**Kick-off: 12 V charging alternator for diesel engines**

Truck, plant and marine operators need a belt-driven alternator that survives dirty engine bays far from a workshop. We plan 30,000 a year.

**Performance**
- 12 V system. At least 60 A at 2,000 rpm and 90 A at 5,000 rpm, hot. Charging starts by 1,800 rpm.
- Runs up to 10,000 rpm, in either direction.
- Holds 13.8 to 14.4 V, cold and hot.
- If the battery cable comes off at full load, the output stays below 40 V.
- There is no ignition wire. A parked battery loses less than 5 mA.
- 10,000 hours at a typical 5,000 rpm without service.

**Surroundings**
- Full output in 80 °C air, with dust and salt spray.
- Engine vibration and shocks up to 20 g.

**Room and mass**
- 320 mm long, 190 mm wide and 270 mm high, over everything except the pulley.
- 15 kg at most without pulley.

**What it must fit**
- Engine bracket: a hinge eye 105 ± 0.5 mm long, for a 1/2 in bolt, 104 mm below the shaft axis. The bolt must slide in by hand, and tightening it must not strain the housing.
- Adjusting strap: a 1/2-13 bolt, 104 mm above the shaft axis.
- The customer's pulley: plain 7/8 in bore, hub 30 mm long, held by a 5/8-18 UNF nut. The fitter tightens it on the engine with hand tools. The belt pulls 900 N at the middle of the hub.
- Battery cable with a 5/16 in eye, a relay or tachometer lead with an M5 eye, and an earth lead with an M6 eye. The relay terminal is often left unused and must not be shorted by a dropped tool.

Processes and suppliers are open.

# The design

**What the brief turns into**

- Life: 10,000 h × 60 × 5,000 rpm = 3 × 10⁹ turns.
- Torque: 60 A × 14.1 V at 2,000 rpm is 0.85 kW. At 50% efficiency that takes 8 Nm; I design for 12 Nm.
- Shock: 15 kg × 20 g = 2.9 kN on hinge and strap.

**Decisions**

1. **The field coil stands still.** Brushes on a 20 mm shaft end would slide 63 mm a turn, or 189,000 km in the required life, in dust. A magnet rotor has no brushes, but its voltage can't be turned down: if it charges at 1,800 rpm, it gives 14.1 × 10,000 / 1,800 = 78 V unloaded at top speed. So a fixed coil magnetises a turning steel rotor across two extra air gaps.

2. **Two claws, one carried by the other.** The driving claw is pressed on the shaft. The carried claw can't reach the shaft, because the coil is in the way, so a stainless 304 ring joins the two sets of six fingers. Magnetic steel there would short the poles. The extra gaps are 0.45 mm, each with about 5,800 mm² of face behind the coil (inner: π × 54.5 × 34 mm). Claws, hub and core are low-carbon C10C. The coil has 440 turns and 2.6 ohm, so 12 V drives 4.6 A cold.

3. **A stator of thin sheets.** Twelve poles at 10,000 rpm give 1,000 Hz, so the 30 mm stack is 60 insulated sheets of 0.5 mm. The main gap is 0.5 mm. Each of 36 slots takes five turns of two 2.0 mm wires. At 100 A output the phase carries about 82 A, or 82 / 6.3 = 13 A/mm², which calls for class 200 wire and strong cooling.

4. **The stack aligns the housing.** Twelve larger sheets form a 6 mm band, which four M6 bolts clamp between the frames. The seats are 13 mm deep for 12 mm of stack, so the force goes through the band. Both frames centre on the stack with 0.05 mm of radial play, which keeps the bearings in line with the gap.

5. **A ball bearing in front, needles behind.** The pulley's middle lies 48.5 mm ahead of the ball bearing, which therefore carries 900 × 188 / 139.5 = 1.21 kN. A 25 x 62 x 17 bearing rated 22.5 kN lasts (22.5 / 1.21)³ million turns, about 21,000 h at 5,000 rpm. It also takes all end load. The 20 mm needle bearing lets the shaft grow, with 2.2 mm free behind its end. I estimate bearing seats of 113 and 125 °C, so both are ordered for 150 °C and 12,000 rpm.

6. **The nut clamps pulley, fan, spacer and inner ring against a collar.** At 105 Nm it pulls 33 kN. Friction at the spacer holds 33 kN × 0.15 × 15 mm = 74 Nm, against 12. The nut's face is 23.8 mm across and the pulley's bore 22.2 mm, so the pulley backs the nut by only 0.8 mm a side. If its bore is chamfered, the 2 mm washer carries the force in shear, up to 33,000 / (π × 22.2 × 2) = 237 MPa. So it is hardened to 38–45 HRC. A hex socket in the shaft's nose takes a 5/16 in key against the nut's torque.

7. **One hinge lug has a sliding bushing.** The lugs stand 106 mm apart. Two fixed lugs would be bent together by up to 1.5 mm. The slit bushing slides that far instead, and stands 6 mm out behind its lug to do so.

8. **Air goes through the housing.** I estimate 490 W in the copper, and the diodes lose about 100 A × 2 V = 200 W. A sealed round can, 190 mm across and 320 mm long, has 0.25 m² of skin. At 50 W/m²K its skin alone reaches about 135 °C, before the steps up to winding and diodes. So a 172 mm fan outside the front frame draws air over the diode sinks, through the rotor and out. Its radial blades work both ways. The price is dirt inside: the bearings are sealed, the windings varnished and the regulator potted.

9. **The rectifier sits in the air inlet.** The negative sink lies bare on the frame, which is also the return. The positive one must be insulated, so it has only air: 11 fins of 35 x 35 mm. Avalanche diodes clamp at about 24 V when the cable comes off.

10. **Plastic carries little clamping force.** At the output terminal a disc spring puts 1.23 kN on 140 mm² of backed insulator, or 9 MPa. The 8 Nm nuts for strap and cable clamp metal on metal. A rubber cap covers the relay terminal.

11. **The regulator wakes itself.** With no ignition wire, residual magnetism gives the first half volt. At rest the circuit is off. A transistor switches the field to earth, and three small diodes feed it.

12. **The regulator's reference is temperature-compensated.** Without that the voltage falls 5 mV per degree: 14.2 V at room temperature becomes 13.7 V with the board at 125 °C, 0.1 V too low. Merely setting it 0.1 V higher would pass 14.4 V near freezing. So the regulator is set to 14.1 V, and its reference and divider are bought to hold 0.7% and 100 ppm per degree together. That is 14.1 × 0.007 = 0.10 V, plus 14.1 × 0.0001 × 100 = 0.14 V for 100 °C of warming, so the output stays within 13.86 to 14.34 V. Like the board's other parts, the reference isn't drawn.

**Making 30,000 a year**

- Frames, fan, sinks and regulator case: die-cast A380, with draft, and machined only at fits and contacts. Stator seat and front bearing bore are cut in one chucking.
- Claws and field core: forged, then turned. The claws' gap faces are trued on the welded rotor.
- Shaft: turned from 16MnCr5, with a hardened needle journal and ground seats.
- Hub, ring, spacer and bushing: turned from tube.
- Sheets, cover, bearing cap, retainer, links and strap: stamped.
- Terminal studs: cold headed, with rolled threads.
- Bobbin, terminal block and insulators: moulded PPS-GF40. Terminal cap: moulded silicone.
- Bought: bearings, diodes, capacitor, wire and fasteners.

**Assembly**

1. Weld the claws to the ring. Press claws and hub on the shaft, true the gap faces and balance.
2. Press the ball bearing into the drive frame, screw on its cap and press in the rotor.
3. Wind the bobbin, bond it on the core and roll the core's lip over the retainer.
4. Weld the stack, wind and varnish it.
5. Fit needle bearing, bushing and field core in the rear frame.
6. Add stator and rotor. Line up the hinge bores on a mandrel, then tighten the through bolts.
7. Screw in the rectifier, then fit terminals, capacitor and regulator. Tighten the link nuts before soldering the diodes, so that their leads stay unstrained.
8. Fit cover, spacer, fan, washer and nut. The bench test also magnetises the rotor.

**Check against the brief**

| Target | Verdict |
|---|---|
| 60 A at 2,000 rpm, 90 A at 5,000 rpm, hot | To be tested; estimates 70 and 101 A, with the hot field down to about 3.3 A |
| Charging by 1,800 rpm | To be tested; estimate 1,500 rpm |
| 10,000 rpm, either way | To be tested by overspeed. The fan's rim runs at 90 m/s: 2,700 × 90² = 22 MPa before the blades' share |
| 13.8 to 14.4 V | To be tested on a cold and a hot board; estimate 13.86 to 14.34 V, with the board at up to 125 °C |
| Below 40 V with the cable off | To be tested; diodes rated to clamp at 24 V |
| No ignition wire, under 5 mA parked | To be tested; diode leakage is the unknown |
| 10,000 h without service | To be tested; ball fatigue life is enough, grease life needs the supplier's data |
| Full output at 80 °C | To be tested; estimates are 187 °C in the winding and up to 195 °C in the diodes, both against 200 |
| Dust, salt, 20 g | To be tested |
| 320 x 190 x 270 mm | Met: 290 x 172 x 242 |
| 15 kg | Met: 12.9 kg |
| Bracket 105 ± 0.5 mm, no strain | Length not yet shown: the bushing slides 0.5 to 1.5 mm and has 6, but a 105.5 mm eye leaves 0.5 mm for the tolerances of the cast rear lug and the band's sheets, to be added up before release. Bolt force to be tested: 40 kN on the 281 mm² boss of the front lug is 142 MPa, close to A380's yield of about 160. The fitter must put a washer as wide as the boss there: a bare 19 mm head gives 40 kN / 151 mm² = 265 MPa |
| Bolt slides in by hand | To be tested; the bores give 0.2 to 0.3 mm of play, and line up only if the mandrel is used |
| Strap, pulley and lead sizes | Met in nominal size: 1/2-13 at 104 mm, 5/8-18 nose, 5/16 in and M5 studs, M6 screw. The 22.22 mm seat has 0.005 mm of play in a 7/8 in bore, so its tolerance must be set to the customer's |
| Pulley fitted with hand tools | To be tested; a spanner and a hex key reach it, but the 8 mm socket must hold 105 Nm |
| Relay terminal protected | Met while the cap is on: it is 9.3 mm deep, over 9 mm of stud. Open with a lead fitted: the cap needs a slot for the eye's shank |

The thin spots are the diodes' 5 °C of margin and the voltage's 0.06 V when hot. If tests use them up, the sinks need more fin area and the reference a tighter grade. Fan, spacer, washer and nut also travel slack until the customer fits a pulley; a transit sleeve in its place must hold them, and isn't in the model yet.

design.py (build123d, millimetres) builds the pieces and their assembly, and ends with product, the parts list, where each made piece names the folder of its shop programs. Part 1 of 2:

FILE: design.py
"""Heavy-duty brushless alternator, 12 V 100 A, hinge mount.

Pieces are built with Z along the shaft toward the rear, Y up, and z = 0 in the middle of the stator.
"""
from collections import namedtuple
from math import copysign, cos, dist, radians, sin, tan

from build123d import *


# Both frames
BODY_R, RIM, SEAT_R, SEAT_DEPTH = 83.2, 3, 80, 13
STOCK, LEAD_IN, BARREL_DRAFT = 0.5, 0.5, 1.2
LUG_AT, LUG_R, HINGE_D = 104, 17, 13  # for a 1/2 in hinge bolt
EAR_D, EAR_PITCH = 12.7, 25.4 / 13  # 1/2-13 UNC for the adjusting strap
BOLT_CIRCLE, BOLT_HOLE, BOLT_SEAT, BOLT_BOSS_END = 74.5, 6.6, -69.5, 59  # four through bolts

# Drive frame
FRONT, FRONT_WALL, FLANGE_BACK, FLANGE_R, DRIVE_R = -81.5, -76.5, -67.5, 86, 84.4
EAR_FRONT, EAR_WEB, EAR_BACK, EAR_R, EAR_ANGLE, EAR_PAD_R = -79, -72.5, -65, 16, 23, 15
BALL_D, BALL_BORE, BALL_FRONT, BALL_BACK, LIP_D = 62, 25, -77, -60, 52  # bearing 6305
BALL_SEAT_R, BOSS_FACE = (BALL_D - 0.03) / 2, BALL_BACK - 0.2  # the ring stands proud, so that the cap clamps it
CAP_CIRCLE, CAP_D, CAP_T = 38.5, 92, 2.5

# Rear frame
REAR_WALL, SPLIT, FLOOR, REAR_END, REAR_R = 76, 79, 82, 126.5, 84
HOUSE_R, HOUSE_WALL, OUTER_DRAFT, INNER_DRAFT = 82, 3, 3, 1.5
BOX_X, BOX_TOP, BOX_KNEE, BOX_FOOT = 49, 101, 43, 45
SHELF_X, SHELF_Y, SHELF_ANGLE = 62, 24, 25
WINDOW_TOP, WINDOW_BOTTOM, WINDOW_FRONT = -11, -38.5, 102
LUG_FRONT, LUG_BACK, LUG_ANGLE, LUG_HALF, RELIEF_X = 41, 56, 40, 36, 38.5
GUSSET_X, GUSSET_Y, GUSSET_LENGTH = 33.6, -87, 27
BUSH_D, BUSH_FIT_D, BUSH_LENGTH, BUSH_SLIT = 22, 22.06, 21, 1.5
GROUND_Z, RIB_TOP, CHIN_Y, CHIN_R = 48, 96.6, -83, 38
GROUND_SEAT_D, GROUND_SEAT_DEPTH = 13, 0.4  # bare metal for the earth lead
NEEDLE_D, NEEDLE_BORE, NEEDLE_BOSS, NEEDLE_LENGTH = 26, 20, 62, 18  # bearing BK2018-RS
NEEDLE_SEAT_R, NEEDLE_BACK, NEEDLE_LIP_R = (NEEDLE_D - 0.04) / 2, NEEDLE_BOSS + NEEDLE_LENGTH, 11  # R6 for light metal, down to a lip
CORE_CIRCLE, CORE_SCREW_SEAT, SINK_BOSS_END, PILLAR_THREAD, RIB_CORE = 38, 68, 73, 98, (0, 88)
COVER_T, COVER_SCREWS = 1.5, [(side * x, y) for x, y in ((39, 92), (34, -65.5)) for side in (-1, 1)]

# Terminals: thread and pitch; square collar, across and high; shank outside and inside; insulator across; hole in the wall; place on the shelf
Stud = namedtuple("Stud", "d pitch square collar outer inner body hole side inboard z")
OUTPUT_STUD = Stud(7.94, 25.4 / 18, 16, 5, 30, 11.5, 23, 12, 1, 2, 113)  # 5/16-18 UNC
RELAY_STUD = Stud(5, 0.8, 12, 3.5, 17.4, 8, 18, 9, -1, 0, 108.5)  # M5
TERMINAL_WALL, SPOT_D, INSULATOR_D, INSULATOR_T, KEY_RIB_W, KEY_RIB_H = 3.4, 20, 19, 2.5, 4.4, 4.5
OUTPUT_NUT_H, OUTPUT_SPRING_T = 6.7, 1.4
# A soft disc spring sets the clamp on each insulator, and stays short of flat: bore, across, thickness, height as fitted and when free
Disc = namedtuple("Disc", "bore outside t fitted free")
OUTPUT_DISC = Disc(8.2, 18, 1, 1.2, 1.5)  # its nut takes 2 Nm: 1.2 kN, 9 MPa where the wall backs the collar
RELAY_DISC = Disc(5.2, 15, 0.7, 0.9, 1.25)  # its nut takes 0.7 Nm: 0.7 kN, 9 MPa likewise

# Shaft and fan
NOSE, SHOULDER, JOURNAL_FRONT, TAIL = -154.5, -128.5, -85, 76.5
THREAD_D, THREAD_PITCH, PULLEY_D = 15.875, 25.4 / 18, 22.22  # 5/8-18 UNF and 7/8 in pulley seat
JOURNAL_D, COLLAR_D, KNURL_D, HUB_SEAT_D, TAIL_D = BALL_BORE + 0.01, 33, 28.08, 27.04, NEEDLE_BORE - 0.01
SOCKET, SOCKET_DEPTH, PILOT_D, PILOT_DEPTH, CENTRE_D = 8, 10, 8.2, 12, 10  # a 5/16 in hex key holds the shaft against the nut
KEY_W, KEY_LENGTH, KEY_Z, KEY_FLOOR, KEYWAY_W, KEYWAY_TOP = 6, 14, -94, 7.6, 6.05, 13.9  # DIN 6885
FAN_R, FAN_FRONT, FAN_T, FAN_BACK, BLADES, FAN_POSE = 86, -100.5, 3, -83, 11, 8
FAN_PAD, FAN_HUB, FAN_BORE, SPACER_BORE, SPACER_D = -102, -86, 22.25, BALL_BORE + 0.1, 36  # fan and spacer slip on, and the nut clamps them with the pulley
NUT_Z, NUT_H, WASHER_T = -156, 13.9, 2  # as delivered: nut and washer wait loosely for the fitter's pulley

# Rotor and field
POLE_PAIRS, AIR_GAP, FIELD_GAP = 6, 0.5, 0.45
STATOR_BORE_R, STACK = 58.5, 15
ROTOR_R, ROTOR_BORE, HUB_BORE, CLAW_BORE_R = STATOR_BORE_R - AIR_GAP, 28, 27, 46
DISC_FRONT, DISC_BACK, HUB_FRONT, HUB_BACK, HUB_R, CARRIED_BACK = -42, -28, -18, 56, 27, 44
RING_R, RING_BORE_R, RING_HALF, RING_PLAY, CLAW_PARTING = 49.5, 46.6, 6, 0.02, -32
DRIVING_SPOTS, CARRIED_SPOTS, SPOT_DEPTH = (45, 10), (51, 6), 2  # balancing spots: radius and drill
CORE_R, CORE_BORE_R, CORE_SEAT = CLAW_BORE_R - FIELD_GAP, HUB_R + FIELD_GAP, 58
SPIGOT_R, SPIGOT_FIT_R, SPIGOT = 30, 29.97, 3
SLEEVE_R, LIP_R, ROLLED_R, ROLLED_T = 30, 29, 30.2, 1.4
RETAINER_BORE, RETAINER_D, RETAINER_T = 2 * LIP_R + 0.2, 84, 1.5
BOBBIN_HALF, BOBBIN_R, BOBBIN_WALL, LEAD_AT, LEAD_HOLE, FIELD_OHMS = 22, 44, 1.8, 39, 7, 2.6

# Stator, of electrical steel that is sold insulated on both faces
SHEET, SLOTS, SLOT_W, SLOT_FROM, SLOT_TO, SLOT_MOUTH = 0.5, 36, 5.4, 59.7, 71, 3
SHEET_STEEL, SIDE_SHEETS, BAND_SHEETS = "electrical steel M400-50A", round((STACK - RIM) / SHEET), round(2 * RIM / SHEET)
SLOT_PLAY, END_TURN, LAYER = 0.3, 35, 3.4

# Rectifier and regulator
BRIDGE_X, BRIDGE_Y, ROW, DIODE_PITCH, MOUNT_X = -14, -17, 11.5, 20, 38
DIODE_D, DIODE_SEAT, DIODE_H = 12.77, 12.68, 8  # knurled 1/2 in press-fit case
SEAT_Z, SINK_TOP, SINK_HALF_W, SINK_WASHER, SINK_WASHER_D, SLEEVE_HOLE = 83, 94, 9.25, 2, 24, 8.2
MINUS_PLATE, MINUS_STOCK = 5.5, 1
# Fins: count, pitch, root, length, height; the middle of their spine, and its two faces
Comb = namedtuple("Comb", "fins pitch root length height x back front")
PLUS_COMB, MINUS_COMB = Comb(11, 6.4, 3, 35, 35, -BRIDGE_X, 11, 15), Comb(9, 6.8, 2.8, 12, 22, 0, 10.2, 13.2)
AIR_SLOT_Y, AIR_SLOT = 45.5, (74, 18)
BLOCK_H, BLOCK_WALL, BLOCK_HALF_W, BLOCK_EAR, LINK_T, LINK_W = 8.5, 2.5, 17, 9.5, 1, 10
LIMITER_BORE, LIMITER_D, LIMITER_HOLE = 5.2, 6.5, 6.7  # a steel sleeve through the block's roof takes the force of each phase stud's nuts
EAR_DISC, EAR_WASHER_D, EAR_WASHER_T = RELAY_DISC, 15, 1.2  # the positive sink's screws take 0.7 Nm: 0.7 kN, 6 MPa on the block's ears
STRAP_W, STRAP_T, STRAP_BEND_R, STRAP_REACH, STRAP_Z = 16, 1.5, 1.5, 19, 97
CASE_Y, CASE_Z, CASE_W, CASE_H, CASE_DEPTH, CASE_FLOOR, CASE_EAR, CASE_EAR_T = 69, 88, 62, 42, 12, 2.5, 35.5, 3
BOARD_LIFT, BOARD_W, BOARD_H, BOARD_T, PARTS_H, POTTING_TOP = 5, 56, 36, 1.6, 3, 11
BOARD_HOLES, BOARD_RESTS = [(1.5, 0.5), (23.5, 13.5)], [(-26.5, -13), (-26.5, 16.5), (26.5, -11)]  # the rests meet only earthed copper
TRIO_PADS, FIELD_PADS, SENSE_PAD = [(x, -15.2) for x in (-21, -13, -5)], [(-23, 4), (-23, 13)], (24, -15.2)
TAB_W, TAB_T, TAB_H, TAB_BLADE, RECEPTACLE_H = 6.3, 0.8, 13, 7.5, 14  # DIN 46244
CAPACITOR_SCREW, CAPACITOR_Z = (42, -38), 87
M5_NUT_H, LOCK_NUT_H, JAM_NUT_H, LUG_T, PHASE_LUG_T, SPRING_T = 4.7, 5.1, 2.5, 0.8, 1.1, 1.2


def slope(degrees):
    return tan(radians(degrees))


def polar(radius, degrees):
    return radius * cos(radians(degrees)), radius * sin(radians(degrees))


def shelf(stud, z):
    """On the inner face of the near (-1) or far (1) shelf, with Y out through the wall."""
    inset = (REAR_END - SPLIT) * slope(OUTER_DRAFT) + HOUSE_WALL + (REAR_END - z) * slope(INNER_DRAFT)
    return Pos(stud.side * SHELF_X, SHELF_Y) * Rot(Z=-stud.side * SHELF_ANGLE) * Pos(-stud.side * stud.inboard, -inset, z)


def terminal(stud):
    """Where the stud enters the wall, with Z along it and Y toward the floor."""
    return shelf(stud, stud.z) * Rot(X=-90 - INNER_DRAFT)


BOLTS = [polar(BOLT_CIRCLE, 45 + 90 * k) for k in range(4)]
CAP_SCREWS = [polar(CAP_CIRCLE, 90 * k) for k in range(4)]
CORE_SCREWS = [polar(CORE_CIRCLE, 30 + 120 * k) for k in range(3)]
DIODES = [-DIODE_PITCH, 0, DIODE_PITCH]
PLUS_SCREWS, MINUS_SCREWS = ([(BRIDGE_X + x, BRIDGE_Y + y) for x in (-MOUNT_X, MOUNT_X)] for y in (ROW, -ROW))
CASE_SCREWS = [(x, CASE_Y) for x in (-CASE_EAR, CASE_EAR)]
PLUS_Z, STRAP_ANGLE = SEAT_Z + SINK_WASHER, 90 - INNER_DRAFT
RELAY, OUTPUT, GROUND = terminal(RELAY_STUD), terminal(OUTPUT_STUD), Pos(0, RIB_TOP, GROUND_Z) * Rot(X=-90)
STRAP_SEAT = OUTPUT * Pos(Z=-INSULATOR_T - OUTPUT_STUD.collar)  # a nut clamps the strap to the stud's collar, with no plastic between
STRAP_RISE = (STRAP_SEAT.position.Z - STRAP_Z) / cos(radians(INNER_DRAFT))
STRAP = STRAP_SEAT * Pos(Y=STRAP_RISE) * Rot(X=90 + INNER_DRAFT)
STRAP_SCREW = STRAP * Pos(0, -STRAP_REACH)
PLUS_SINK = Pos(BRIDGE_X, BRIDGE_Y + ROW, PLUS_Z)
SINK_TAIL = tuple(STRAP_SCREW.position - PLUS_SINK.position)[:2]
UP = (Align.CENTER, Align.CENTER, Align.MIN)
DOWN = (Align.CENTER, Align.CENTER, Align.MAX)


def outline(*corners):
    """A face through corners (x, y) or (x, y, radius)."""
    with BuildSketch() as sketch:
        Polygon([corner[:2] for corner in corners], align=None)
        for x, y, *radius in corners:
            if any(radius):
                fillet(sketch.vertices().sort_by_distance((x, y))[0], *radius)
    return sketch.face()


def section(*corners):
    """A half section through (radius, z) or (radius, z, corner radius), to revolve about Z."""
    return Plane.XZ * outline(*corners)


def level(z):
    return Plane.XY.offset(z)


def at_level(points, z):
    return [(x, y, z) for x, y in points]


def lug(radius, angle, half, inset=0):
    """A mounting lug that hangs down. Its flanks open by angle a side until they are half from the middle."""
    tip, half = -LUG_AT - (radius - inset) / sin(radians(angle)), half - inset
    knee = tip + half / slope(angle)
    return outline((0, tip, radius - inset), (half, knee), (half, -60), (-half, -60), (-half, knee))


def post(points, foot, top, radius, draft=2):
    """Round cast bosses, or the pins that core holes, from z = foot to z = top, where they have that radius."""
    with BuildPart() as posts:
        with BuildSketch(level(foot)):
            with Locations(points):
                Circle(radius + abs(top - foot) * slope(draft))
        extrude(amount=top - foot, taper=draft)
    return posts.part


def vents(radius, width, span, angles):
    with BuildSketch() as slots:
        for angle in angles:
            SlotArc(Edge.make_circle(radius, start_angle=angle - span / 2, end_angle=angle + span / 2), width)
    return slots.sketch


def lug_pocket(shape, face, floor, barrel_r, boss_r, ring_r=0):
    """Cores a lug out from its front face, round the boss of its hole. ring_r: it runs on round the tip, less deep."""
    with BuildPart() as pocket:
        with BuildSketch(level(face)) as plan:
            add(shape)
            Circle(barrel_r, mode=Mode.SUBTRACT)
            fillet(plan.vertices().group_by(Axis.Y)[-1], 2)
        extrude(amount=floor - face, taper=4)
        if ring_r:
            add(post([(0, -LUG_AT)], face, floor - 1, ring_r, 4))
        add(post([(0, -LUG_AT)], floor, face, boss_r, 4), mode=Mode.SUBTRACT)
    return pocket.part


def drive_casting():
    """The drive frame as cast. The web in the bearing's lip carries the sprue."""
    rim, bore, pad, boss = -RIM + STOCK, BALL_D / 2 - STOCK, EAR_BACK + STOCK, BOSS_FACE + STOCK
    with BuildPart() as frame:
        with BuildSketch(level(FLANGE_BACK)) as flange:
            Circle(FLANGE_R)
            add(lug(LUG_R, EAR_ANGLE, 32))
            add(lug(EAR_R, EAR_ANGLE, 32), rotation=180)
            fillet(flange.vertices().filter_by(lambda v: abs(v.Y) < FLANGE_R), 8)
        extrude(amount=FRONT - FLANGE_BACK, taper=1.5)
        revolve(section((83, FRONT), (130, FRONT), (130, EAR_FRONT), (87, EAR_FRONT, 4)), Axis.Z, mode=Mode.SUBTRACT)
        revolve(section((0, FRONT_WALL), (DRIVE_R, FRONT_WALL), (FLANGE_R - 0.1, FLANGE_BACK), (DRIVE_R, FLANGE_BACK, 1.4), (BODY_R, rim), (0, rim)), Axis.Z)
        # Ear and lug: a pad and a rib behind, a cored hole; in front a ribbed pocket
        with BuildSketch(level(FLANGE_BACK)):
            Rectangle(8, 2 * LUG_AT)
        extrude(amount=EAR_BACK - FLANGE_BACK - STOCK, taper=10)
        for turn, radius, hole in ((0, LUG_R, 5.4), (180, EAR_R, 4.4)):
            add(Rot(Z=turn) * post([(0, -LUG_AT)], FLANGE_BACK, pad, EAR_PAD_R, 5))
            add(Rot(Z=turn) * post([(0, -LUG_AT)], pad, EAR_FRONT, hole, 2.8), mode=Mode.SUBTRACT)
            shoulders = lug(radius, EAR_ANGLE, 32, 3).split(Plane.ZX.offset(6 - LUG_AT))
            add(Rot(Z=turn) * lug_pocket(shoulders, FRONT, EAR_WEB, 84, 11.3, radius - 2.5), mode=Mode.SUBTRACT)
        with BuildSketch(level(EAR_WEB)):
            Rectangle(4, 2 * LUG_AT - 20)
        extrude(amount=EAR_FRONT - EAR_WEB, taper=4)
        # The room inside, round the bearing's boss
        wall = SEAT_R - STOCK - (rim - FRONT_WALL) * slope(BARREL_DRAFT)
        revolve(section((0, FRONT + 3), (LIP_D / 2 - 1.3, FRONT + 3), (LIP_D / 2 - 1, BALL_FRONT + STOCK), (bore - 0.6, BALL_FRONT + STOCK),
                        (bore, boss), (36, boss), (37, FRONT_WALL, 1.5), (wall, FRONT_WALL, 1.5), (SEAT_R - STOCK, rim), (0, rim)),
                Axis.Z, mode=Mode.SUBTRACT)
        # Bosses, cored holes and air outlets
        add(post(CAP_SCREWS, FRONT_WALL, boss, 5, 3))
        add(post(CAP_SCREWS, boss, boss - 11, 1.35, 3), mode=Mode.SUBTRACT)
        add(post(CAP_SCREWS, FRONT, FRONT + 6, 3, 5), mode=Mode.SUBTRACT)
        add(post(BOLTS, FRONT_WALL, BOLT_SEAT + 6, 8, 3))
        add(post(BOLTS, FRONT, BOLT_SEAT, 5.4, 3), mode=Mode.SUBTRACT)
        add(post(BOLTS, BOLT_SEAT + 6, BOLT_SEAT, BOLT_HOLE / 2, 4), mode=Mode.SUBTRACT)
        with BuildSketch(level(FRONT_WALL)):
            add(vents(56, 19, 17, [22.5 + 45 * k for k in range(8)]))
        extrude(amount=FRONT - FRONT_WALL, taper=5, mode=Mode.SUBTRACT)
    return frame.part


def make_drive_frame():
    with BuildPart() as frame:
        add(drive_casting())
        revolve(section((0, FRONT), (LIP_D / 2, FRONT), (LIP_D / 2, BALL_FRONT), (BALL_SEAT_R, BALL_FRONT), (BALL_SEAT_R, BOSS_FACE - LEAD_IN),
                        (BALL_SEAT_R + LEAD_IN, BOSS_FACE), (50, BOSS_FACE), (50, -RIM - SEAT_DEPTH), (SEAT_R, -RIM - SEAT_DEPTH), (SEAT_R, -RIM - 0.5), (SEAT_R + 0.5, -RIM),
                        (90, -RIM), (90, 0), (0, 0)), Axis.Z, mode=Mode.SUBTRACT)
        for y, hole in ((LUG_AT, EAR_D), (-LUG_AT, HINGE_D)):
            with Locations((0, y, EAR_BACK)):
                Cylinder(EAR_PAD_R + 1, 1, align=UP, mode=Mode.SUBTRACT)
                Hole(hole / 2)
        with Locations(CAP_SCREWS):
            Hole(5 / 2)
    return frame.part


def house_outline(inset=0, shelf=SHELF_Y):
    """The electronics compartment at its foot: round below, a shelf each side and a box on top."""
    foot, edge = (shelf + (SHELF_X - x) * slope(SHELF_ANGLE) for x in (BOX_FOOT, 90))
    with BuildSketch() as house:
        Circle(HOUSE_R)
        add(outline((-90, edge), (-BOX_FOOT, foot), (BOX_FOOT, foot), (90, edge), (90, 90), (-90, 90)), mode=Mode.SUBTRACT)
        add(outline((BOX_FOOT, foot), (BOX_X, BOX_KNEE, 14), (BOX_X, BOX_TOP, 8), (-BOX_X, BOX_TOP, 8), (-BOX_X, BOX_KNEE, 14), (-BOX_FOOT, foot)))
        fillet(house.vertices().filter_by(lambda v: abs(v.Y - foot) < 0.01), 1)
        fillet(house.vertices().filter_by(lambda v: abs(v.X) > SHELF_X and v.Y > 1), 9)
        if inset:
            offset(amount=-inset, mode=Mode.REPLACE)
    return house.sketch


RIM_INSET = (REAR_END - SPLIT) * slope(OUTER_DRAFT)


def relief():
    """Behind the rear lug the barrel is drafted toward the rear; this is the room that the rear die takes there."""
    reach = SPLIT - LUG_BACK
    with BuildPart() as room:
        with BuildSketch(level(SPLIT)):
            with Locations((0, -100)):
                Rectangle(2 * (RELIEF_X + reach * slope(OUTER_DRAFT)), 120)
        extrude(amount=-reach, taper=OUTER_DRAFT)
    return room.part

def rear_casting():
    rim = RIM - STOCK
    with BuildPart() as frame:
        revolve(section((0, rim), (BODY_R, rim), (REAR_R, SPLIT), (0, SPLIT)), Axis.Z)
        add(relief() - post([(0, 0)], LUG_BACK, SPLIT, HOUSE_R, OUTER_DRAFT), mode=Mode.SUBTRACT)
        with BuildSketch(level(SPLIT)):
            add(house_outline())
        extrude(amount=REAR_END - SPLIT, taper=OUTER_DRAFT)
        # Hinge lug with its cored hole, its pocket and its four gussets
        with BuildSketch(level(LUG_BACK)):
            add(lug(LUG_R, LUG_ANGLE, LUG_HALF))
        extrude(amount=LUG_FRONT - LUG_BACK, taper=1.5)
        add(post([(0, -LUG_AT)], LUG_FRONT, LUG_BACK, BUSH_D / 2 - 1.2, 2.8), mode=Mode.SUBTRACT)
        shoulders = lug(LUG_R, LUG_ANGLE, LUG_HALF, 4.5).split(Plane.ZX.offset(3 - LUG_AT))
        add(lug_pocket(shoulders, LUG_FRONT, LUG_BACK - 5, 84.5, LUG_R - 2.5), mode=Mode.SUBTRACT)
        for x in (-GUSSET_X, GUSSET_X):
            for root, tip, end in ((LUG_FRONT, LUG_FRONT - GUSSET_LENGTH, -74), (LUG_BACK, LUG_BACK + GUSSET_LENGTH, -77.5)):
                for z, width, y in ((root, 3.6, GUSSET_Y), (tip, 2.4, end)):
                    with BuildSketch(level(z)):
                        with Locations((x, y)):
                            RectangleRounded(width, -68 - y, 1, align=(Align.CENTER, Align.MIN))
                loft()
        # Rib for the ground screw, rising and blending into the box
        for z, width, y in ((20, 6, 82.5), (31.5, 7.2, 85.2), (33.5, 7.6, RIB_TOP - 0.3), (GROUND_Z, 12.4, RIB_TOP), (62, 13.4, RIB_TOP + 0.3),
                            (74, 14.2, BOX_TOP - 1.3), (77.5, 16.5, BOX_TOP - 0.6), (SPLIT, 21, BOX_TOP - 0.3)):
            with BuildSketch(level(z)):
                with Locations((0, y)):
                    RectangleRounded(width, y - 72, 2, align=(Align.CENTER, Align.MAX))
        loft(ruled=True)
        # Pad beside the near shelf, and the chin under the rim
        with BuildSketch(level(SPLIT)):
            add(outline((-81, 12), (-80, 44, 2), (-65, 51), (-60, 30)))
        extrude(amount=-6, taper=5)
        with Locations((0, CHIN_Y + CHIN_R, REAR_END)):
            Cone(CHIN_R - 4.5, CHIN_R, 8, align=DOWN)
        # The room inside the barrel, round the bearing's boss and the ring that carries the field core
        wall, seat = SEAT_R - STOCK - (REAR_WALL - rim) * slope(BARREL_DRAFT), CORE_SEAT - STOCK
        bore = NEEDLE_D / 2 - STOCK
        revolve(section((0, rim), (SEAT_R - STOCK, rim), (wall, REAR_WALL, 2), (34.2, REAR_WALL, 1), (33.5, seat), (SPIGOT_R - STOCK, seat),
                        (SPIGOT_R - 1.3, REAR_WALL, 1.5), (18.7, REAR_WALL, 1.5), (18, NEEDLE_BOSS, 1), (bore, NEEDLE_BOSS),
                        (bore - 0.8, NEEDLE_BACK - STOCK), (NEEDLE_LIP_R, NEEDLE_BACK - STOCK), (NEEDLE_LIP_R - 0.2, FLOOR), (0, FLOOR)), Axis.Z, mode=Mode.SUBTRACT)
        add(post(BOLTS, REAR_WALL, BOLT_BOSS_END, 6, 1.5))
        add(post(BOLTS, BOLT_BOSS_END, REAR_WALL - 0.5, 1.6, 2.4), mode=Mode.SUBTRACT)
        add(post(CORE_SCREWS, REAR_WALL, seat, 7.5, 3))
        add(post(PLUS_SCREWS + MINUS_SCREWS, REAR_WALL, SINK_BOSS_END, 6.5, 4))
        # The compartment, with a pillar for each cover screw
        with BuildPart(mode=Mode.SUBTRACT) as room:
            with BuildSketch(level(REAR_END)) as plan:
                add(house_outline(RIM_INSET + HOUSE_WALL))
                with Locations(COVER_SCREWS):
                    Circle(5.5, mode=Mode.SUBTRACT)
                fillet(plan.vertices().filter_by(lambda v: any(abs(dist((v.X, v.Y), c) - 5.5) < 0.01 for c in COVER_SCREWS)), 2.5)
            extrude(amount=FLOOR - REAR_END)
            draft(room.faces().filter_by(Plane.XY, reverse=True), level(REAR_END), -INNER_DRAFT)
            fillet(room.edges().group_by(Axis.Z)[0], 1)
        # Two ribs key each terminal's insulator
        for stud in (RELAY_STUD, OUTPUT_STUD):
            gap = stud.body + 0.3 - 2 * (stud.z - FLOOR) * slope(INNER_DRAFT)
            with BuildSketch(Plane(shelf(stud, FLOOR))):
                with Locations((0, -KEY_RIB_H)), GridLocations(gap + KEY_RIB_W, 0, 2, 1):
                    RectangleRounded(KEY_RIB_W, KEY_RIB_H + 3.5, 1.4, align=(Align.CENTER, Align.MIN))
            extrude(amount=stud.z + stud.body / 2 - FLOOR, taper=INNER_DRAFT)
        # Side window, with a notch in its sill and round corners at the rim
        middle = (WINDOW_TOP + WINDOW_BOTTOM) / 2
        half = [(17.5, REAR_END + 1), (17.5, REAR_END), (WINDOW_TOP - middle + 0.8, REAR_END, 1.5), (WINDOW_TOP - middle, WINDOW_FRONT, 1),
                (5, WINDOW_FRONT), (4.5, WINDOW_FRONT - 3.5, 1)]
        with BuildSketch(Plane.YZ):
            with Locations((middle, 0)):
                add(outline(*half, *[(-y, *rest) for y, *rest in half[::-1]]))
        extrude(amount=-HOUSE_R, mode=Mode.SUBTRACT)
        # A pad for the negative sink, bosses and screw pockets in the floor
        with BuildSketch(level(FLOOR)):
            with Locations((BRIDGE_X, BRIDGE_Y - ROW)):
                SlotCenterToCenter(2 * MOUNT_X, 2 * SINK_HALF_W)
        extrude(amount=SEAT_Z + STOCK - FLOOR, taper=10)
        add(post(PLUS_SCREWS, FLOOR, SEAT_Z + STOCK, 8, 10))
        add(post(CASE_SCREWS, FLOOR, CASE_Z + STOCK, 4.2, 3))
        add(post([CAPACITOR_SCREW], FLOOR, CAPACITOR_Z + STOCK, 5, 4))
        add(post(CORE_SCREWS, SEAT_Z + STOCK, CORE_SCREW_SEAT, 4.6, 3), mode=Mode.SUBTRACT)
        add(post(CORE_SCREWS, seat, CORE_SCREW_SEAT, 2.75, 3), mode=Mode.SUBTRACT)
        # Cores that thin the pillars and the rib, and cored leads for the screws
        add(post(COVER_SCREWS, REAR_END, PILLAR_THREAD, 2.75, 1.5), mode=Mode.SUBTRACT)
        add(post(COVER_SCREWS, PILLAR_THREAD, PILLAR_THREAD - 13, 1.2, 2.8), mode=Mode.SUBTRACT)
        add(post([(x, y) for x, y in COVER_SCREWS if y < 0], REAR_WALL - 2, SPLIT, 3, 4), mode=Mode.SUBTRACT)
        add(post(PLUS_SCREWS + MINUS_SCREWS, SEAT_Z + STOCK, REAR_WALL + 0.5, 1.3, 3.5), mode=Mode.SUBTRACT)
        add(post([CAPACITOR_SCREW], CAPACITOR_Z + STOCK, SPLIT, 1.3, 3.5), mode=Mode.SUBTRACT)
        add(post([RIB_CORE], FLOOR, GROUND_Z + 7, 3.2, 2), mode=Mode.SUBTRACT)
        add(GROUND * post([(0, 0)], 1, -12.5, 1.6, 2.8), mode=Mode.SUBTRACT)
        # The air's only ways on to the fan lie under the fins of the two sinks
        with BuildSketch(level(SEAT_Z + STOCK)):
            add(vents(57.5, 15, 26, (243, 287)))
            with Locations((0, AIR_SLOT_Y)):
                RectangleRounded(*AIR_SLOT, 6)
        extrude(amount=REAR_WALL - SEAT_Z - STOCK, taper=4, mode=Mode.SUBTRACT)
    return frame.part


NEEDLE_SEAT = [(NEEDLE_SEAT_R + 0.3, NEEDLE_BOSS), (NEEDLE_SEAT_R, NEEDLE_BOSS + 1), (NEEDLE_SEAT_R, NEEDLE_BACK)]
# Bosses that are faced bare: places, height and cutter
SPOT_FACES = [(PLUS_SCREWS, SEAT_Z, 20), ([CAPACITOR_SCREW], CAPACITOR_Z, 13), (CASE_SCREWS, CASE_Z, 10)]


def make_rear_frame():
    with BuildPart() as frame:
        add(rear_casting())
        revolve(section((0, 0), (90, 0), (90, RIM), (SEAT_R + 0.5, RIM), (SEAT_R, RIM + 0.5), (SEAT_R, RIM + SEAT_DEPTH), (50, RIM + SEAT_DEPTH), (50, CORE_SEAT),
                        (SPIGOT_R + LEAD_IN, CORE_SEAT), (SPIGOT_R, CORE_SEAT + LEAD_IN), (SPIGOT_R, CORE_SEAT + SPIGOT + 0.5), (0, CORE_SEAT + SPIGOT + 0.5)),
                Axis.Z, mode=Mode.SUBTRACT)
        revolve(section((0, NEEDLE_BOSS), *NEEDLE_SEAT, (0, NEEDLE_BACK)), Axis.Z, mode=Mode.SUBTRACT)
        with Locations((0, -LUG_AT, LUG_BACK)):
            Hole(BUSH_D / 2, LUG_BACK - LUG_FRONT)
        with Locations(at_level(BOLTS, BOLT_BOSS_END)):
            Cylinder(6 / 2, 14, align=UP, mode=Mode.SUBTRACT)
            Cylinder(5 / 2, 16.5, align=UP, mode=Mode.SUBTRACT)
        with BuildSketch(level(SEAT_Z)):
            with Locations((BRIDGE_X, BRIDGE_Y - ROW)):
                SlotCenterToCenter(2 * MOUNT_X, 20)
        extrude(amount=1, mode=Mode.SUBTRACT)
        for places, z, cutter in SPOT_FACES:
            with Locations(at_level(places, z)):
                Cylinder(cutter / 2, 1, align=UP, mode=Mode.SUBTRACT)
        with Locations(at_level([*PLUS_SCREWS, *MINUS_SCREWS, CAPACITOR_SCREW], CAPACITOR_Z)):
            Hole(5 / 2, CAPACITOR_Z - SINK_BOSS_END)
        with Locations(at_level(CASE_SCREWS, CASE_Z)):
            Hole(4 / 2, CASE_Z - REAR_WALL + 2)
        with Locations(at_level(COVER_SCREWS, PILLAR_THREAD)):
            Hole(5 / 2, 12)
            Hole(4.2 / 2, 15)
        with Locations(GROUND):
            Hole(6 / 2, 20)
            Hole(GROUND_SEAT_D / 2, GROUND_SEAT_DEPTH)
        for stud in (RELAY_STUD, OUTPUT_STUD):
            with Locations(terminal(stud) * Pos(Z=TERMINAL_WALL)):
                Cylinder(SPOT_D / 2, 4, align=UP, mode=Mode.SUBTRACT)
                Hole(stud.hole / 2, TERMINAL_WALL + 1)
    return frame.part


COVER_SLOTS = [(x, y) for x in range(-32, 33, 8) for y in (-43, 24)]
COVER_SLOT_LENGTH, COVER_SLOT_W = 28, 5


def make_cover():
    with BuildPart() as cover:
        with BuildSketch():
            add(house_outline(RIM_INSET, SHELF_Y - 2.5))
            with Locations(COVER_SCREWS):
                Circle(5.5 / 2, mode=Mode.SUBTRACT)
            with Locations(COVER_SLOTS):  # air inlets over the sinks' fins
                SlotOverall(COVER_SLOT_LENGTH, COVER_SLOT_W, rotation=90, mode=Mode.SUBTRACT)
        extrude(amount=COVER_T)
    return cover.part


def sleeve(bore, outside, length, edge=0):
    with BuildPart() as ring:
        Cylinder(outside / 2, length, align=UP)
        Hole(bore / 2)
        if edge:
            chamfer(ring.edges().filter_by(GeomType.CIRCLE), edge)
    return ring.part


def make_hinge_bushing():
    with BuildPart() as bushing:
        add(sleeve(HINGE_D, BUSH_FIT_D, BUSH_LENGTH, 0.5))
        # The slit lets it spring, so that the hinge bolt slides it without bending the lugs
        Box(BUSH_D, BUSH_SLIT, BUSH_LENGTH, align=(Align.MIN, Align.CENTER, Align.MIN), mode=Mode.SUBTRACT)
    return bushing.part


def make_spacer():
    return sleeve(SPACER_BORE, SPACER_D, BALL_FRONT - FAN_HUB, 0.5)


def make_joining_ring():
    return sleeve(2 * RING_BORE_R, 2 * (RING_R - RING_PLAY), 2 * RING_HALF, 0.5)


def make_rotor_hub():
    return sleeve(HUB_BORE, 2 * HUB_R, HUB_BACK - HUB_FRONT, 0.5)


def make_bearing_cap():
    with BuildPart() as cap:
        add(sleeve(LIP_D, CAP_D, CAP_T))
        with Locations(CAP_SCREWS):
            Hole(5.5 / 2)
    return cap.part


def make_retainer():
    return sleeve(RETAINER_BORE, RETAINER_D, RETAINER_T)


# Steps of the shaft from each end up to the collar: diameter, from, to, chamfer
NOSE_STEPS = [(THREAD_D, NOSE, SHOULDER, 1.2), (PULLEY_D, SHOULDER, JOURNAL_FRONT, 0.5), (JOURNAL_D, JOURNAL_FRONT, BALL_BACK, 0.5)]
TAIL_STEPS = [(TAIL_D, TAIL, HUB_BACK, 1), (HUB_SEAT_D, HUB_BACK, HUB_FRONT - 1, 1), (KNURL_D, HUB_FRONT - 1, DISC_FRONT, 0.4)]


def stepped(steps):
    return [p for d, start, end, edge in steps for p in ((d / 2 - edge, start), (d / 2, start + copysign(edge, end - start)), (d / 2, end))]


def make_shaft():
    with BuildPart() as shaft:
        revolve(section((0, NOSE), *stepped(NOSE_STEPS), (COLLAR_D / 2, BALL_BACK), (COLLAR_D / 2, DISC_FRONT),
                        *stepped(TAIL_STEPS)[::-1], (0, TAIL)), Axis.Z)
        with BuildSketch(Plane.XZ.offset(-KEY_FLOOR)):
            with Locations((0, KEY_Z)):
                SlotOverall(KEY_LENGTH, KEY_W, rotation=90)
        extrude(amount=-KEY_W, mode=Mode.SUBTRACT)
        pilot, floor = PILOT_D / 2, NOSE + PILOT_DEPTH
        revolve(section((0, NOSE), (CENTRE_D / 2, NOSE), (pilot, NOSE + (CENTRE_D / 2 - pilot) / slope(30)), (pilot, floor), (0, floor + pilot / slope(59))),
                Axis.Z, mode=Mode.SUBTRACT)
        with BuildSketch(level(NOSE)):
            RegularPolygon(SOCKET / 2, 6, major_radius=False)
        extrude(amount=SOCKET_DEPTH, mode=Mode.SUBTRACT)
    return shaft.part


def fan_casting():
    """The fan as cast. The web in the hub carries the sprue."""
    back, pad, hub, bore = FAN_FRONT + FAN_T, FAN_PAD - STOCK, FAN_HUB + STOCK, FAN_BORE / 2 - STOCK
    with BuildPart() as fan:
        with BuildSketch(level(back)):
            with PolarLocations(32, BLADES):
                RectangleRounded(60, 3.5, 1.7, align=(Align.MIN, Align.CENTER))
        extrude(amount=FAN_BACK - back, taper=2)
        fillet(fan.edges().group_by(Axis.Z)[-1], 1)
        revolve(section((0, pad), (22, pad), (23.5, FAN_FRONT, 1), (95, FAN_FRONT), (95, back), (18.5, back, 3), (18, hub), (bore, hub),
                        (bore - 0.7, pad + 3), (0, pad + 3)), Axis.Z)
        disc = fan.faces().filter_by(Plane.XY).sort_by(SortBy.AREA)[-2]
        fillet([edge for root in disc.inner_wires() if len(root.edges()) > 1 for edge in root.edges()], 1)
        # Ribs tie the blades to the hub against the dishing at speed
        with BuildSketch(level(back)):
            with PolarLocations(15, BLADES):
                Rectangle(20, 2.8, align=(Align.MIN, Align.CENTER))
        extrude(amount=9, taper=2)
        add(post([(0, 0)], pad, FAN_BACK, FAN_R - 0.5, 1.5), mode=Mode.INTERSECT)
    return fan.part


def make_fan():
    with BuildPart() as fan:
        add(fan_casting())
        revolve(section((0, FAN_PAD - 1), (25, FAN_PAD - 1), (25, FAN_PAD), (FAN_BORE / 2, FAN_PAD), (FAN_BORE / 2, FAN_HUB - 0.5),
                        (FAN_BORE / 2 + 0.5, FAN_HUB), (25, FAN_HUB), (25, FAN_BACK), (0, FAN_BACK)), Axis.Z, mode=Mode.SUBTRACT)
        with Locations((0, 0, FAN_PAD)):
            Box(KEYWAY_TOP, KEYWAY_W, FAN_HUB - FAN_PAD, align=(Align.MIN, Align.CENTER, Align.MIN), mode=Mode.SUBTRACT)
    return fan.part


def claw_forging(back, inside, floors):
    """A cup that opens toward +Z, with a V-shaped gap between each two fingers. floors: (z, radius) along a gap's bottom."""
    tip, widest = STACK + 1, ROTOR_R + 3.6
    with BuildPart() as claw:
        revolve(section((widest - 1.5, back, 2), (widest, CLAW_PARTING), (ROTOR_R + 0.85, tip, 2), (52.5, tip, 2), (RING_R - 1, RING_HALF), *inside), Axis.Z)
        for z, floor in floors:
            with BuildSketch(level(z)):
                with Locations((floor, 0)):
                    RectangleRounded(70 - floor, 37.5 + 2 * (CLAW_PARTING + abs(z - CLAW_PARTING)) * slope(18), 3, align=(Align.MIN, Align.CENTER))
        gap = loft(ruled=True, mode=Mode.PRIVATE)
        with PolarLocations(0, POLE_PAIRS):
            add(gap, mode=Mode.SUBTRACT)
    return claw.part


def claw_envelope(back, *inside):
    """What machining leaves of a claw: its outside, its tips and the seat of the joining ring. The gap faces are trued last, on the welded rotor."""
    return section(*inside, (ROTOR_R - 3, back), (ROTOR_R, back + 3), (ROTOR_R, STACK), (RING_R, STACK), (RING_R, -RING_HALF))


def spot_places(spots):
    """Behind every second finger."""
    return [polar(spots[0], 180 / POLE_PAIRS + 120 * k) for k in range(3)]


def balancing_spots(spots, back):
    """The balancing machine drills one or two of the three deeper, by as much as each rotor needs"""
    radius, floor = spots[1] / 2, back + SPOT_DEPTH
    with BuildPart() as spot:
        revolve(section((0, back), (radius, back), (radius, floor), (0, floor + radius / slope(59))), Axis.Z)
    return [Pos(at) * spot.part for at in spot_places(spots)]


def driving_forging():
    back, hub, bore = DISC_FRONT - 1, HUB_FRONT + 1, ROTOR_BORE / 2 - 1
    inside = [(CLAW_BORE_R, DISC_BACK, 3), (26, DISC_BACK, 3), (25, hub, 1.5), (bore, hub, 1.5), (bore - 1.5, CLAW_PARTING), (bore, back, 1.5)]
    return claw_forging(back, inside, [(back, 45.5), (CLAW_PARTING, 47), (DISC_BACK + 4, 44), (STACK + 2, 38)])


def make_driving_claw():
    with BuildPart() as claw:
        add(driving_forging())
        bore = ROTOR_BORE / 2
        revolve(claw_envelope(DISC_FRONT, (35, -RING_HALF), (35, HUB_FRONT), (bore, HUB_FRONT), (bore, DISC_FRONT + 1), (bore + 1, DISC_FRONT)),
                Axis.Z, mode=Mode.INTERSECT)
        add(balancing_spots(DRIVING_SPOTS, DISC_FRONT), mode=Mode.SUBTRACT)
    return claw.part


def carried_forging():
    back = -CARRIED_BACK - 1
    inside = [(CLAW_BORE_R + 1, -16), (CLAW_BORE_R - 1, -19), (CLAW_BORE_R - 2.4, CLAW_PARTING), (CLAW_BORE_R - 1, back, 1.5)]
    return claw_forging(back, inside, [(back, 51), (CLAW_PARTING, 52.2), (-BOBBIN_HALF - 2, 51), (-BOBBIN_HALF + 1, 41), (STACK + 2, 38)])


def make_carried_claw():
    with BuildPart() as claw:
        add(carried_forging())
        revolve(claw_envelope(-CARRIED_BACK, (CLAW_BORE_R, -RING_HALF), (CLAW_BORE_R, 1 - CARRIED_BACK), (CLAW_BORE_R + 1, -CARRIED_BACK)),
                Axis.Z, mode=Mode.INTERSECT)
        add(balancing_spots(CARRIED_SPOTS, -CARRIED_BACK), mode=Mode.SUBTRACT)
    return claw.part


def make_field_core(rolled=True):
    """The sleeve's lip is rolled over the retainer once the bobbin is on."""
    plate, end = -BOBBIN_HALF - RETAINER_T, CORE_SEAT + SPIGOT
    straight = ROLLED_T * (ROLLED_R**2 - CORE_BORE_R**2) / (LIP_R**2 - CORE_BORE_R**2)
    lip = ([(LIP_R, plate), (ROLLED_R, plate), (ROLLED_R, plate - ROLLED_T), (CORE_BORE_R, plate - ROLLED_T)] if rolled
           else [(LIP_R, plate - straight), (CORE_BORE_R, plate - straight)])
    with BuildPart() as core:
        revolve(section((CORE_BORE_R, end), (SPIGOT_FIT_R, end), (SPIGOT_FIT_R, CORE_SEAT), (CORE_R, CORE_SEAT), (CORE_R, BOBBIN_HALF + 1),
                        (CORE_R - 1, BOBBIN_HALF), (SLEEVE_R, BOBBIN_HALF), (SLEEVE_R, -BOBBIN_HALF), (LIP_R, -BOBBIN_HALF), *lip), Axis.Z)
        with Locations(at_level(CORE_SCREWS, CORE_SEAT)):
            Hole(5 / 2, 12)
            Hole(4.2 / 2, 15)
        with Locations((0, LEAD_AT)):
            Hole(LEAD_HOLE / 2)
    return core.part


DRUM_R = SLEEVE_R + 0.5 + BOBBIN_WALL

def make_bobbin():
    """Its spout leads both ends of the coil into the core."""
    half, cheek = BOBBIN_HALF, BOBBIN_HALF - BOBBIN_WALL
    with BuildPart() as bobbin:
        revolve(section((SLEEVE_R + 0.25, -half), (BOBBIN_R, -half), (BOBBIN_R, -cheek - 0.5), (DRUM_R, -cheek), (DRUM_R, cheek),
                        (BOBBIN_R, cheek + 0.5), (BOBBIN_R, half), (SLEEVE_R + 0.7, half)), Axis.Z)
        add(post([(0, LEAD_AT)], half, half + 8, LEAD_HOLE / 2 - 0.25, 1))
        add(post([(0, LEAD_AT)], half + 8, cheek, 1.8, 0.6), mode=Mode.SUBTRACT)
    return bobbin.part


def make_field_coil():
    """The turns are one body"""
    return Pos(Z=BOBBIN_WALL - BOBBIN_HALF) * sleeve(2 * DRUM_R, 2 * BOBBIN_R - 1, 2 * (BOBBIN_HALF - BOBBIN_WALL))


def slot_corners():
    """A semi-closed stator slot along X, open into the bore."""
    half = [(STATOR_BORE_R - 2, SLOT_MOUTH / 2, 0), (SLOT_FROM, SLOT_MOUTH / 2, 0), (SLOT_FROM, SLOT_W / 2, 1), (SLOT_TO, SLOT_W / 2, 1.5)]
    return [(x, -y, r) for x, y, r in half] + half[::-1]


CORE_LAMINATION_R = SEAT_R - 0.05


def make_lamination(radius):
    """Sheets of BODY_R form the band between the frames; the smaller ones centre in the frames' seats."""
    with BuildPart() as sheet:
        with BuildSketch():
            Circle(radius)
            Circle(STATOR_BORE_R, mode=Mode.SUBTRACT)
            with PolarLocations(0, SLOTS):
                add(outline(*slot_corners()), mode=Mode.SUBTRACT)
            with Locations(BOLTS):
                Circle(BOLT_HOLE / 2, mode=Mode.SUBTRACT)
        extrude(amount=SHEET)
    return sheet.part


def make_phase_winding(layer):
    """A wave through every third slot, with its end turns in one of three layers. Turns, liners and wedges are one body"""
    pitch, inner = 180 / POLE_PAIRS, SLOT_FROM + 0.4 + LAYER * layer
    with BuildPart() as wave:
        with BuildSketch():
            with PolarLocations((SLOT_FROM + SLOT_TO) / 2, 2 * POLE_PAIRS):
                RectangleRounded(SLOT_TO - SLOT_FROM - SLOT_PLAY, SLOT_W - SLOT_PLAY, 1.4)
        extrude(amount=STACK + 1.5, both=True)
        with BuildPart(mode=Mode.PRIVATE) as turn:
            arch = section((inner, STACK + 3), (inner + 3, STACK + 3), (inner + 3, END_TURN, 1.4), (inner, END_TURN, 1.4))
            revolve(Rot(Z=-2.5) * arch, Axis.Z, pitch + 5)
            with Locations(Pos(Z=STACK + 1)), PolarLocations(inner + 1.5, 2, 0, 2 * pitch):
                Box(2.6, SLOT_W - 1, 3, align=UP)
        with PolarLocations(0, POLE_PAIRS):
            add([turn.part, Rot(X=180) * turn.part])
    return wave.part


def sink_height(positive):
    return SINK_TOP - (PLUS_Z if positive else SEAT_Z)


def sink_casting(positive):
    """A finned bar for three diodes. The negative one lies flat on the frame, which takes most of its heat.
    The positive one has only the air, so its fins fill the way from the cover's slots to the floor's; its tail takes the output strap."""
    seats, ears, high = [(x, 0) for x in DIODES], [(-MOUNT_X, 0), (MOUNT_X, 0)], sink_height(positive)
    comb, foot = (PLUS_COMB, 0) if positive else (MINUS_COMB, -MINUS_STOCK)
    width = (comb.fins - 1) * comb.pitch + comb.root
    with BuildPart() as sink:
        with BuildSketch(level(foot)) as fins:
            with Locations((comb.x, comb.back)):
                RectangleRounded(width, comb.front - comb.back, 1.2, align=(Align.CENTER, Align.MIN))
            with Locations((comb.x, comb.front + comb.length / 2 - 1.25)), GridLocations(comb.pitch, 0, comb.fins, 1):
                SlotOverall(comb.length + 2.5, comb.root, rotation=90)
            fillet(fins.vertices().filter_by(lambda v: abs(v.Y - comb.front) < 0.01 and abs(v.X - comb.x) < width / 2 - 2), 1)
        extrude(amount=comb.height - foot)
        draft(sink.faces().filter_by(Plane.XY, reverse=True), level(foot), 1.4)
        with BuildSketch(level(foot)):
            RectangleRounded(2 * DIODE_PITCH + 22, 2 * SINK_HALF_W, 2)
            SlotCenterToCenter(2 * MOUNT_X, 15.5)
            with Locations((comb.x, 0)):
                Rectangle(width - 4, comb.back + 1.5, align=(Align.CENTER, Align.MIN))
            if positive:
                with Locations(SINK_TAIL):
                    Rectangle(SINK_TAIL[0] - MOUNT_X, 12, align=(Align.MAX, Align.CENTER))
        extrude(amount=(high if positive else MINUS_PLATE) - foot, taper=1.5)
        if positive:
            add(post([SINK_TAIL], 0, STRAP_Z + STOCK - PLUS_Z, STRAP_W / 2, 2))
            add(post([SINK_TAIL], STRAP_Z + STOCK - PLUS_Z, 0, 1.25, 3), mode=Mode.SUBTRACT)
        else:
            add([post(seats, MINUS_PLATE, high, SINK_HALF_W - 0.45), post(ears, MINUS_PLATE, high, 7)])
        add(post(seats, high, foot, DIODE_SEAT / 2 - 1.1, 3), mode=Mode.SUBTRACT)
        add(post(ears, high, foot, SLEEVE_HOLE / 2 - 0.9 if positive else 2.75, 3), mode=Mode.SUBTRACT)
    return sink.part


def make_heat_sink(positive):
    high = sink_height(positive)
    with BuildPart() as sink:
        add(sink_casting(positive))
        with Locations([(x, 0, high) for x in DIODES]):
            CounterSinkHole(DIODE_SEAT / 2, DIODE_SEAT / 2 + LEAD_IN, DIODE_H, 90)
        if positive:
            with Locations((-MOUNT_X, 0), (MOUNT_X, 0)):
                Hole(SLEEVE_HOLE / 2)
            with Locations((*SINK_TAIL, STRAP_Z - PLUS_Z)):
                Cylinder(STRAP_W / 2 + 2, 1, align=UP, mode=Mode.SUBTRACT)
                Hole(5 / 2)
        else:
            split(bisect_by=Plane.XY)
    return sink.part


def make_terminal_block():
    """Lies across both sinks, keeps the studs' heads from turning, and sleeves the positive sink's screws."""
    roof, end, ears = BLOCK_H - BLOCK_WALL, MOUNT_X + BLOCK_EAR, [(x, ROW) for x in (-MOUNT_X, MOUNT_X)]
    studs = [(x, 0) for x in DIODES]
    half = [(27.3, roof, 1), (27.7, 0), (end, 0), (end, BLOCK_WALL), (30.1, BLOCK_WALL, 0.5), (29.7, BLOCK_H, 2)]
    with BuildPart() as block:
        with BuildSketch(Plane.XZ):
            add(outline(*half, *[(-x, *rest) for x, *rest in half[::-1]]))
        extrude(amount=ROW + BLOCK_EAR, both=True)
        with BuildSketch():
            with Locations((0, -BLOCK_HALF_W)):
                RectangleRounded(2 * end, BLOCK_HALF_W + ROW + BLOCK_EAR, 4, align=(Align.CENTER, Align.MIN))
        extrude(amount=BLOCK_H, taper=1.5, mode=Mode.INTERSECT)
        # The negative sink's screws pass it by, and bear on metal
        with BuildSketch(level(BLOCK_H)):
            with Locations((0, -ROW - 3)), GridLocations(2 * MOUNT_X + 10.6, 0, 2, 1):
                RectangleRounded(24, 24, 2)
        extrude(amount=-BLOCK_H, taper=1.5, mode=Mode.SUBTRACT)
        add(post(studs, roof, roof - 3, 6.3, 2))
        with BuildSketch(level(roof)):
            with Locations(studs):
                RegularPolygon(4.1, 6, major_radius=False)
        extrude(amount=-3, mode=Mode.SUBTRACT)
        reach = SEAT_Z + 0.3 - SINK_TOP  # on through the insulating washers
        add(post(ears, 0, reach, 3.85, 0.6))
        add(post(ears, BLOCK_WALL, reach, 2.6, 0.6), mode=Mode.SUBTRACT)
        with Locations(studs):
            Hole(LIMITER_HOLE / 2)
        with GridLocations(DIODE_PITCH, 2 * ROW, 3, 2):
            Hole(2.5 / 2)
    return block.part


LINK_LENGTH, LEAD_D, LEAD_HOLE_D = 2 * ROW + 7, 1.3, 1.5


def make_phase_link():
    with BuildPart() as link:
        with BuildSketch():
            RectangleRounded(LINK_W, LINK_LENGTH, 2)
            Circle(5.3 / 2, mode=Mode.SUBTRACT)
            with Locations((0, ROW), (0, -ROW)):
                Circle(LEAD_HOLE_D / 2, mode=Mode.SUBTRACT)
        extrude(amount=LINK_T)
    return link.part


STRAP_END, STRAP_HOLE = 8, 8.2


def make_output_strap():
    """Its origin is the outer corner of the bend."""
    with BuildPart() as strap:
        with BuildSketch(Plane.YZ):
            back, top = -STRAP_REACH - STRAP_END, Vector(polar(STRAP_RISE + STRAP_END, STRAP_ANGLE))
            inner = top + Vector(polar(STRAP_T, STRAP_ANGLE + 90))
            add(outline((back, 0), (0, 0, STRAP_BEND_R + STRAP_T), (top.X, top.Y), (inner.X, inner.Y),
                        (-STRAP_T * slope(STRAP_ANGLE / 2), STRAP_T, STRAP_BEND_R), (back, STRAP_T)))
        extrude(amount=STRAP_W / 2, both=True)
        with Locations((0, -STRAP_REACH, STRAP_T)):
            Hole(5.5 / 2, STRAP_T)
        with Locations(Rot(X=STRAP_ANGLE) * Pos(0, STRAP_RISE, STRAP_T)):
            Hole(STRAP_HOLE / 2, STRAP_T)
    return strap.part


def make_terminal_stud(stud):
    """Threaded at both ends of a square collar. Its origin is the collar's outer face."""
    blank = (stud.d - 0.65 * stud.pitch) / 2
    with BuildPart() as terminal_stud:
        with BuildSketch():
            RectangleRounded(stud.square, stud.square, stud.d / 4)
        extrude(amount=-stud.collar)
        for start, end in ((0, stud.outer), (-stud.collar, -stud.collar - stud.inner)):
            run_out = start + copysign(stud.pitch, end)
            revolve(section((0, start), (blank, start), (blank, run_out), (stud.d / 2, run_out), (stud.d / 2, end), (0, end)), Axis.Z)
    return terminal_stud.part


def make_insulator(stud):
    """Lies between two ribs of the frame, lines the hole in the wall, and holds the stud's collar in a square pocket."""
    half, lean, pocket = stud.body / 2, stud.body / 2 * slope(INNER_DRAFT), stud.collar - 0.5
    with BuildPart() as insulator:
        with BuildSketch():
            add(outline((half - lean, half, 1), (lean - half, half, 1), (-half - lean, -half, 1), (half + lean, -half, 1)))
        extrude(amount=-INSULATOR_T - pocket, taper=1)
        add(post([(0, 0)], 0, TERMINAL_WALL - 0.2, stud.hole / 2 - 0.15, 1))
        with BuildSketch(level(-INSULATOR_T - pocket)):
            RectangleRounded(stud.square + 0.3, stud.square + 0.3, stud.d / 4)
        extrude(amount=pocket, taper=1, mode=Mode.SUBTRACT)
        Hole(stud.d / 2 + 0.1)
    return insulator.part


def make_terminal_cap():
    """Stretched over the corners of the relay terminal's nuts. A recess in its flange clears the disc spring"""
    recess, depth = RELAY_DISC.outside / 2 + 0.2, RELAY_DISC.fitted + 0.1
    with BuildPart() as cap:
        revolve(section((4.25, depth), (recess, depth), (recess, 0), (9.75, 0, 0.8), (9.75, 2.2, 1), (6.5, 2.6, 1), (6.1, 11.3, 5.5), (0, 11.3), (0, 9.3), (4.1, 9.3, 3.2)), Axis.Z)
    return cap.part


def case_room(top):
    """The inside of the regulator's case up to top, round the board's bosses and rests."""
    with BuildPart() as room:
        with BuildSketch(level(CASE_FLOOR)):
            RectangleRounded(BOARD_W + 0.6, BOARD_H + 0.6, 3)
        extrude(amount=top - CASE_FLOOR, taper=-3)
        fillet(room.edges().group_by(Axis.Z)[0], 0.8)
        add(post(BOARD_HOLES, CASE_FLOOR, BOARD_LIFT, 3, 5), mode=Mode.SUBTRACT)
        add(post(BOARD_RESTS, CASE_FLOOR, BOARD_LIFT, 2.5, 5), mode=Mode.SUBTRACT)
    return room.part


def case_casting():
    with BuildPart() as case:
        with BuildSketch():
            RectangleRounded(CASE_W, CASE_H, 5.5)
        extrude(amount=CASE_DEPTH, taper=1.5)
        with BuildSketch():
            SlotCenterToCenter(2 * CASE_EAR, 10)
        extrude(amount=CASE_EAR_T, taper=3)
        add(case_room(CASE_DEPTH), mode=Mode.SUBTRACT)
        add(post([(-CASE_EAR, 0), (CASE_EAR, 0)], CASE_EAR_T, 0, 4.5 / 2, 4), mode=Mode.SUBTRACT)
    return case.part


def make_regulator_case():
    """The board is potted in it. It takes the diodes' heat, and earths the board through its bare ears."""
    with BuildPart() as case:
        add(case_casting())
        with Locations(BOARD_HOLES):
            Hole(3 / 2)
    return case.part


def make_regulator_board():
    with BuildPart() as board:
        with BuildSketch():
            RectangleRounded(BOARD_W, BOARD_H, 3)
            with Locations(BOARD_HOLES):
                Circle(3.2 / 2, mode=Mode.SUBTRACT)
            with Locations(*TRIO_PADS, *FIELD_PADS, SENSE_PAD):
                Circle(1.75 / 2, mode=Mode.SUBTRACT)
        extrude(amount=BOARD_T)
    return board.part


def make_potting():
    """Buries the board, its parts and the roots of its leads; only the two field tabs stand out."""
    with BuildPart() as potting:
        add(case_room(POTTING_TOP))
        with BuildSketch(level(BOARD_LIFT)):
            RectangleRounded(BOARD_W, BOARD_H, 3)
        extrude(amount=BOARD_T + PARTS_H, mode=Mode.SUBTRACT)
        with Locations(at_level(FIELD_PADS, BOARD_LIFT + BOARD_T)):
            add(make_field_tab(), mode=Mode.SUBTRACT)
    return potting.part


# Bought parts


def hexagon(flats, height):
    corner, edge = flats / 2 / cos(radians(30)), flats / 16
    with BuildPart() as head:
        with BuildSketch():
            RegularPolygon(flats / 2, 6, major_radius=False)
        extrude(amount=height)
        revolve(section((0, 0), (flats / 2 - 0.01, 0), (corner + 0.05, edge), (corner + 0.05, height - edge), (flats / 2 - 0.01, height), (0, height)),
                Axis.Z, mode=Mode.INTERSECT)
    return head.part


def shank(d, length):
    with BuildPart() as pin:
        Cylinder(d / 2, length, align=DOWN)
        chamfer(pin.edges().sort_by(Axis.Z)[0], d / 10)
    return pin.part


def collar(flange, flats):
    return section((0, 0), (flange / 2, 0), (flange / 2, 1), (flats / 2 - 0.2, 2), (0, 2))
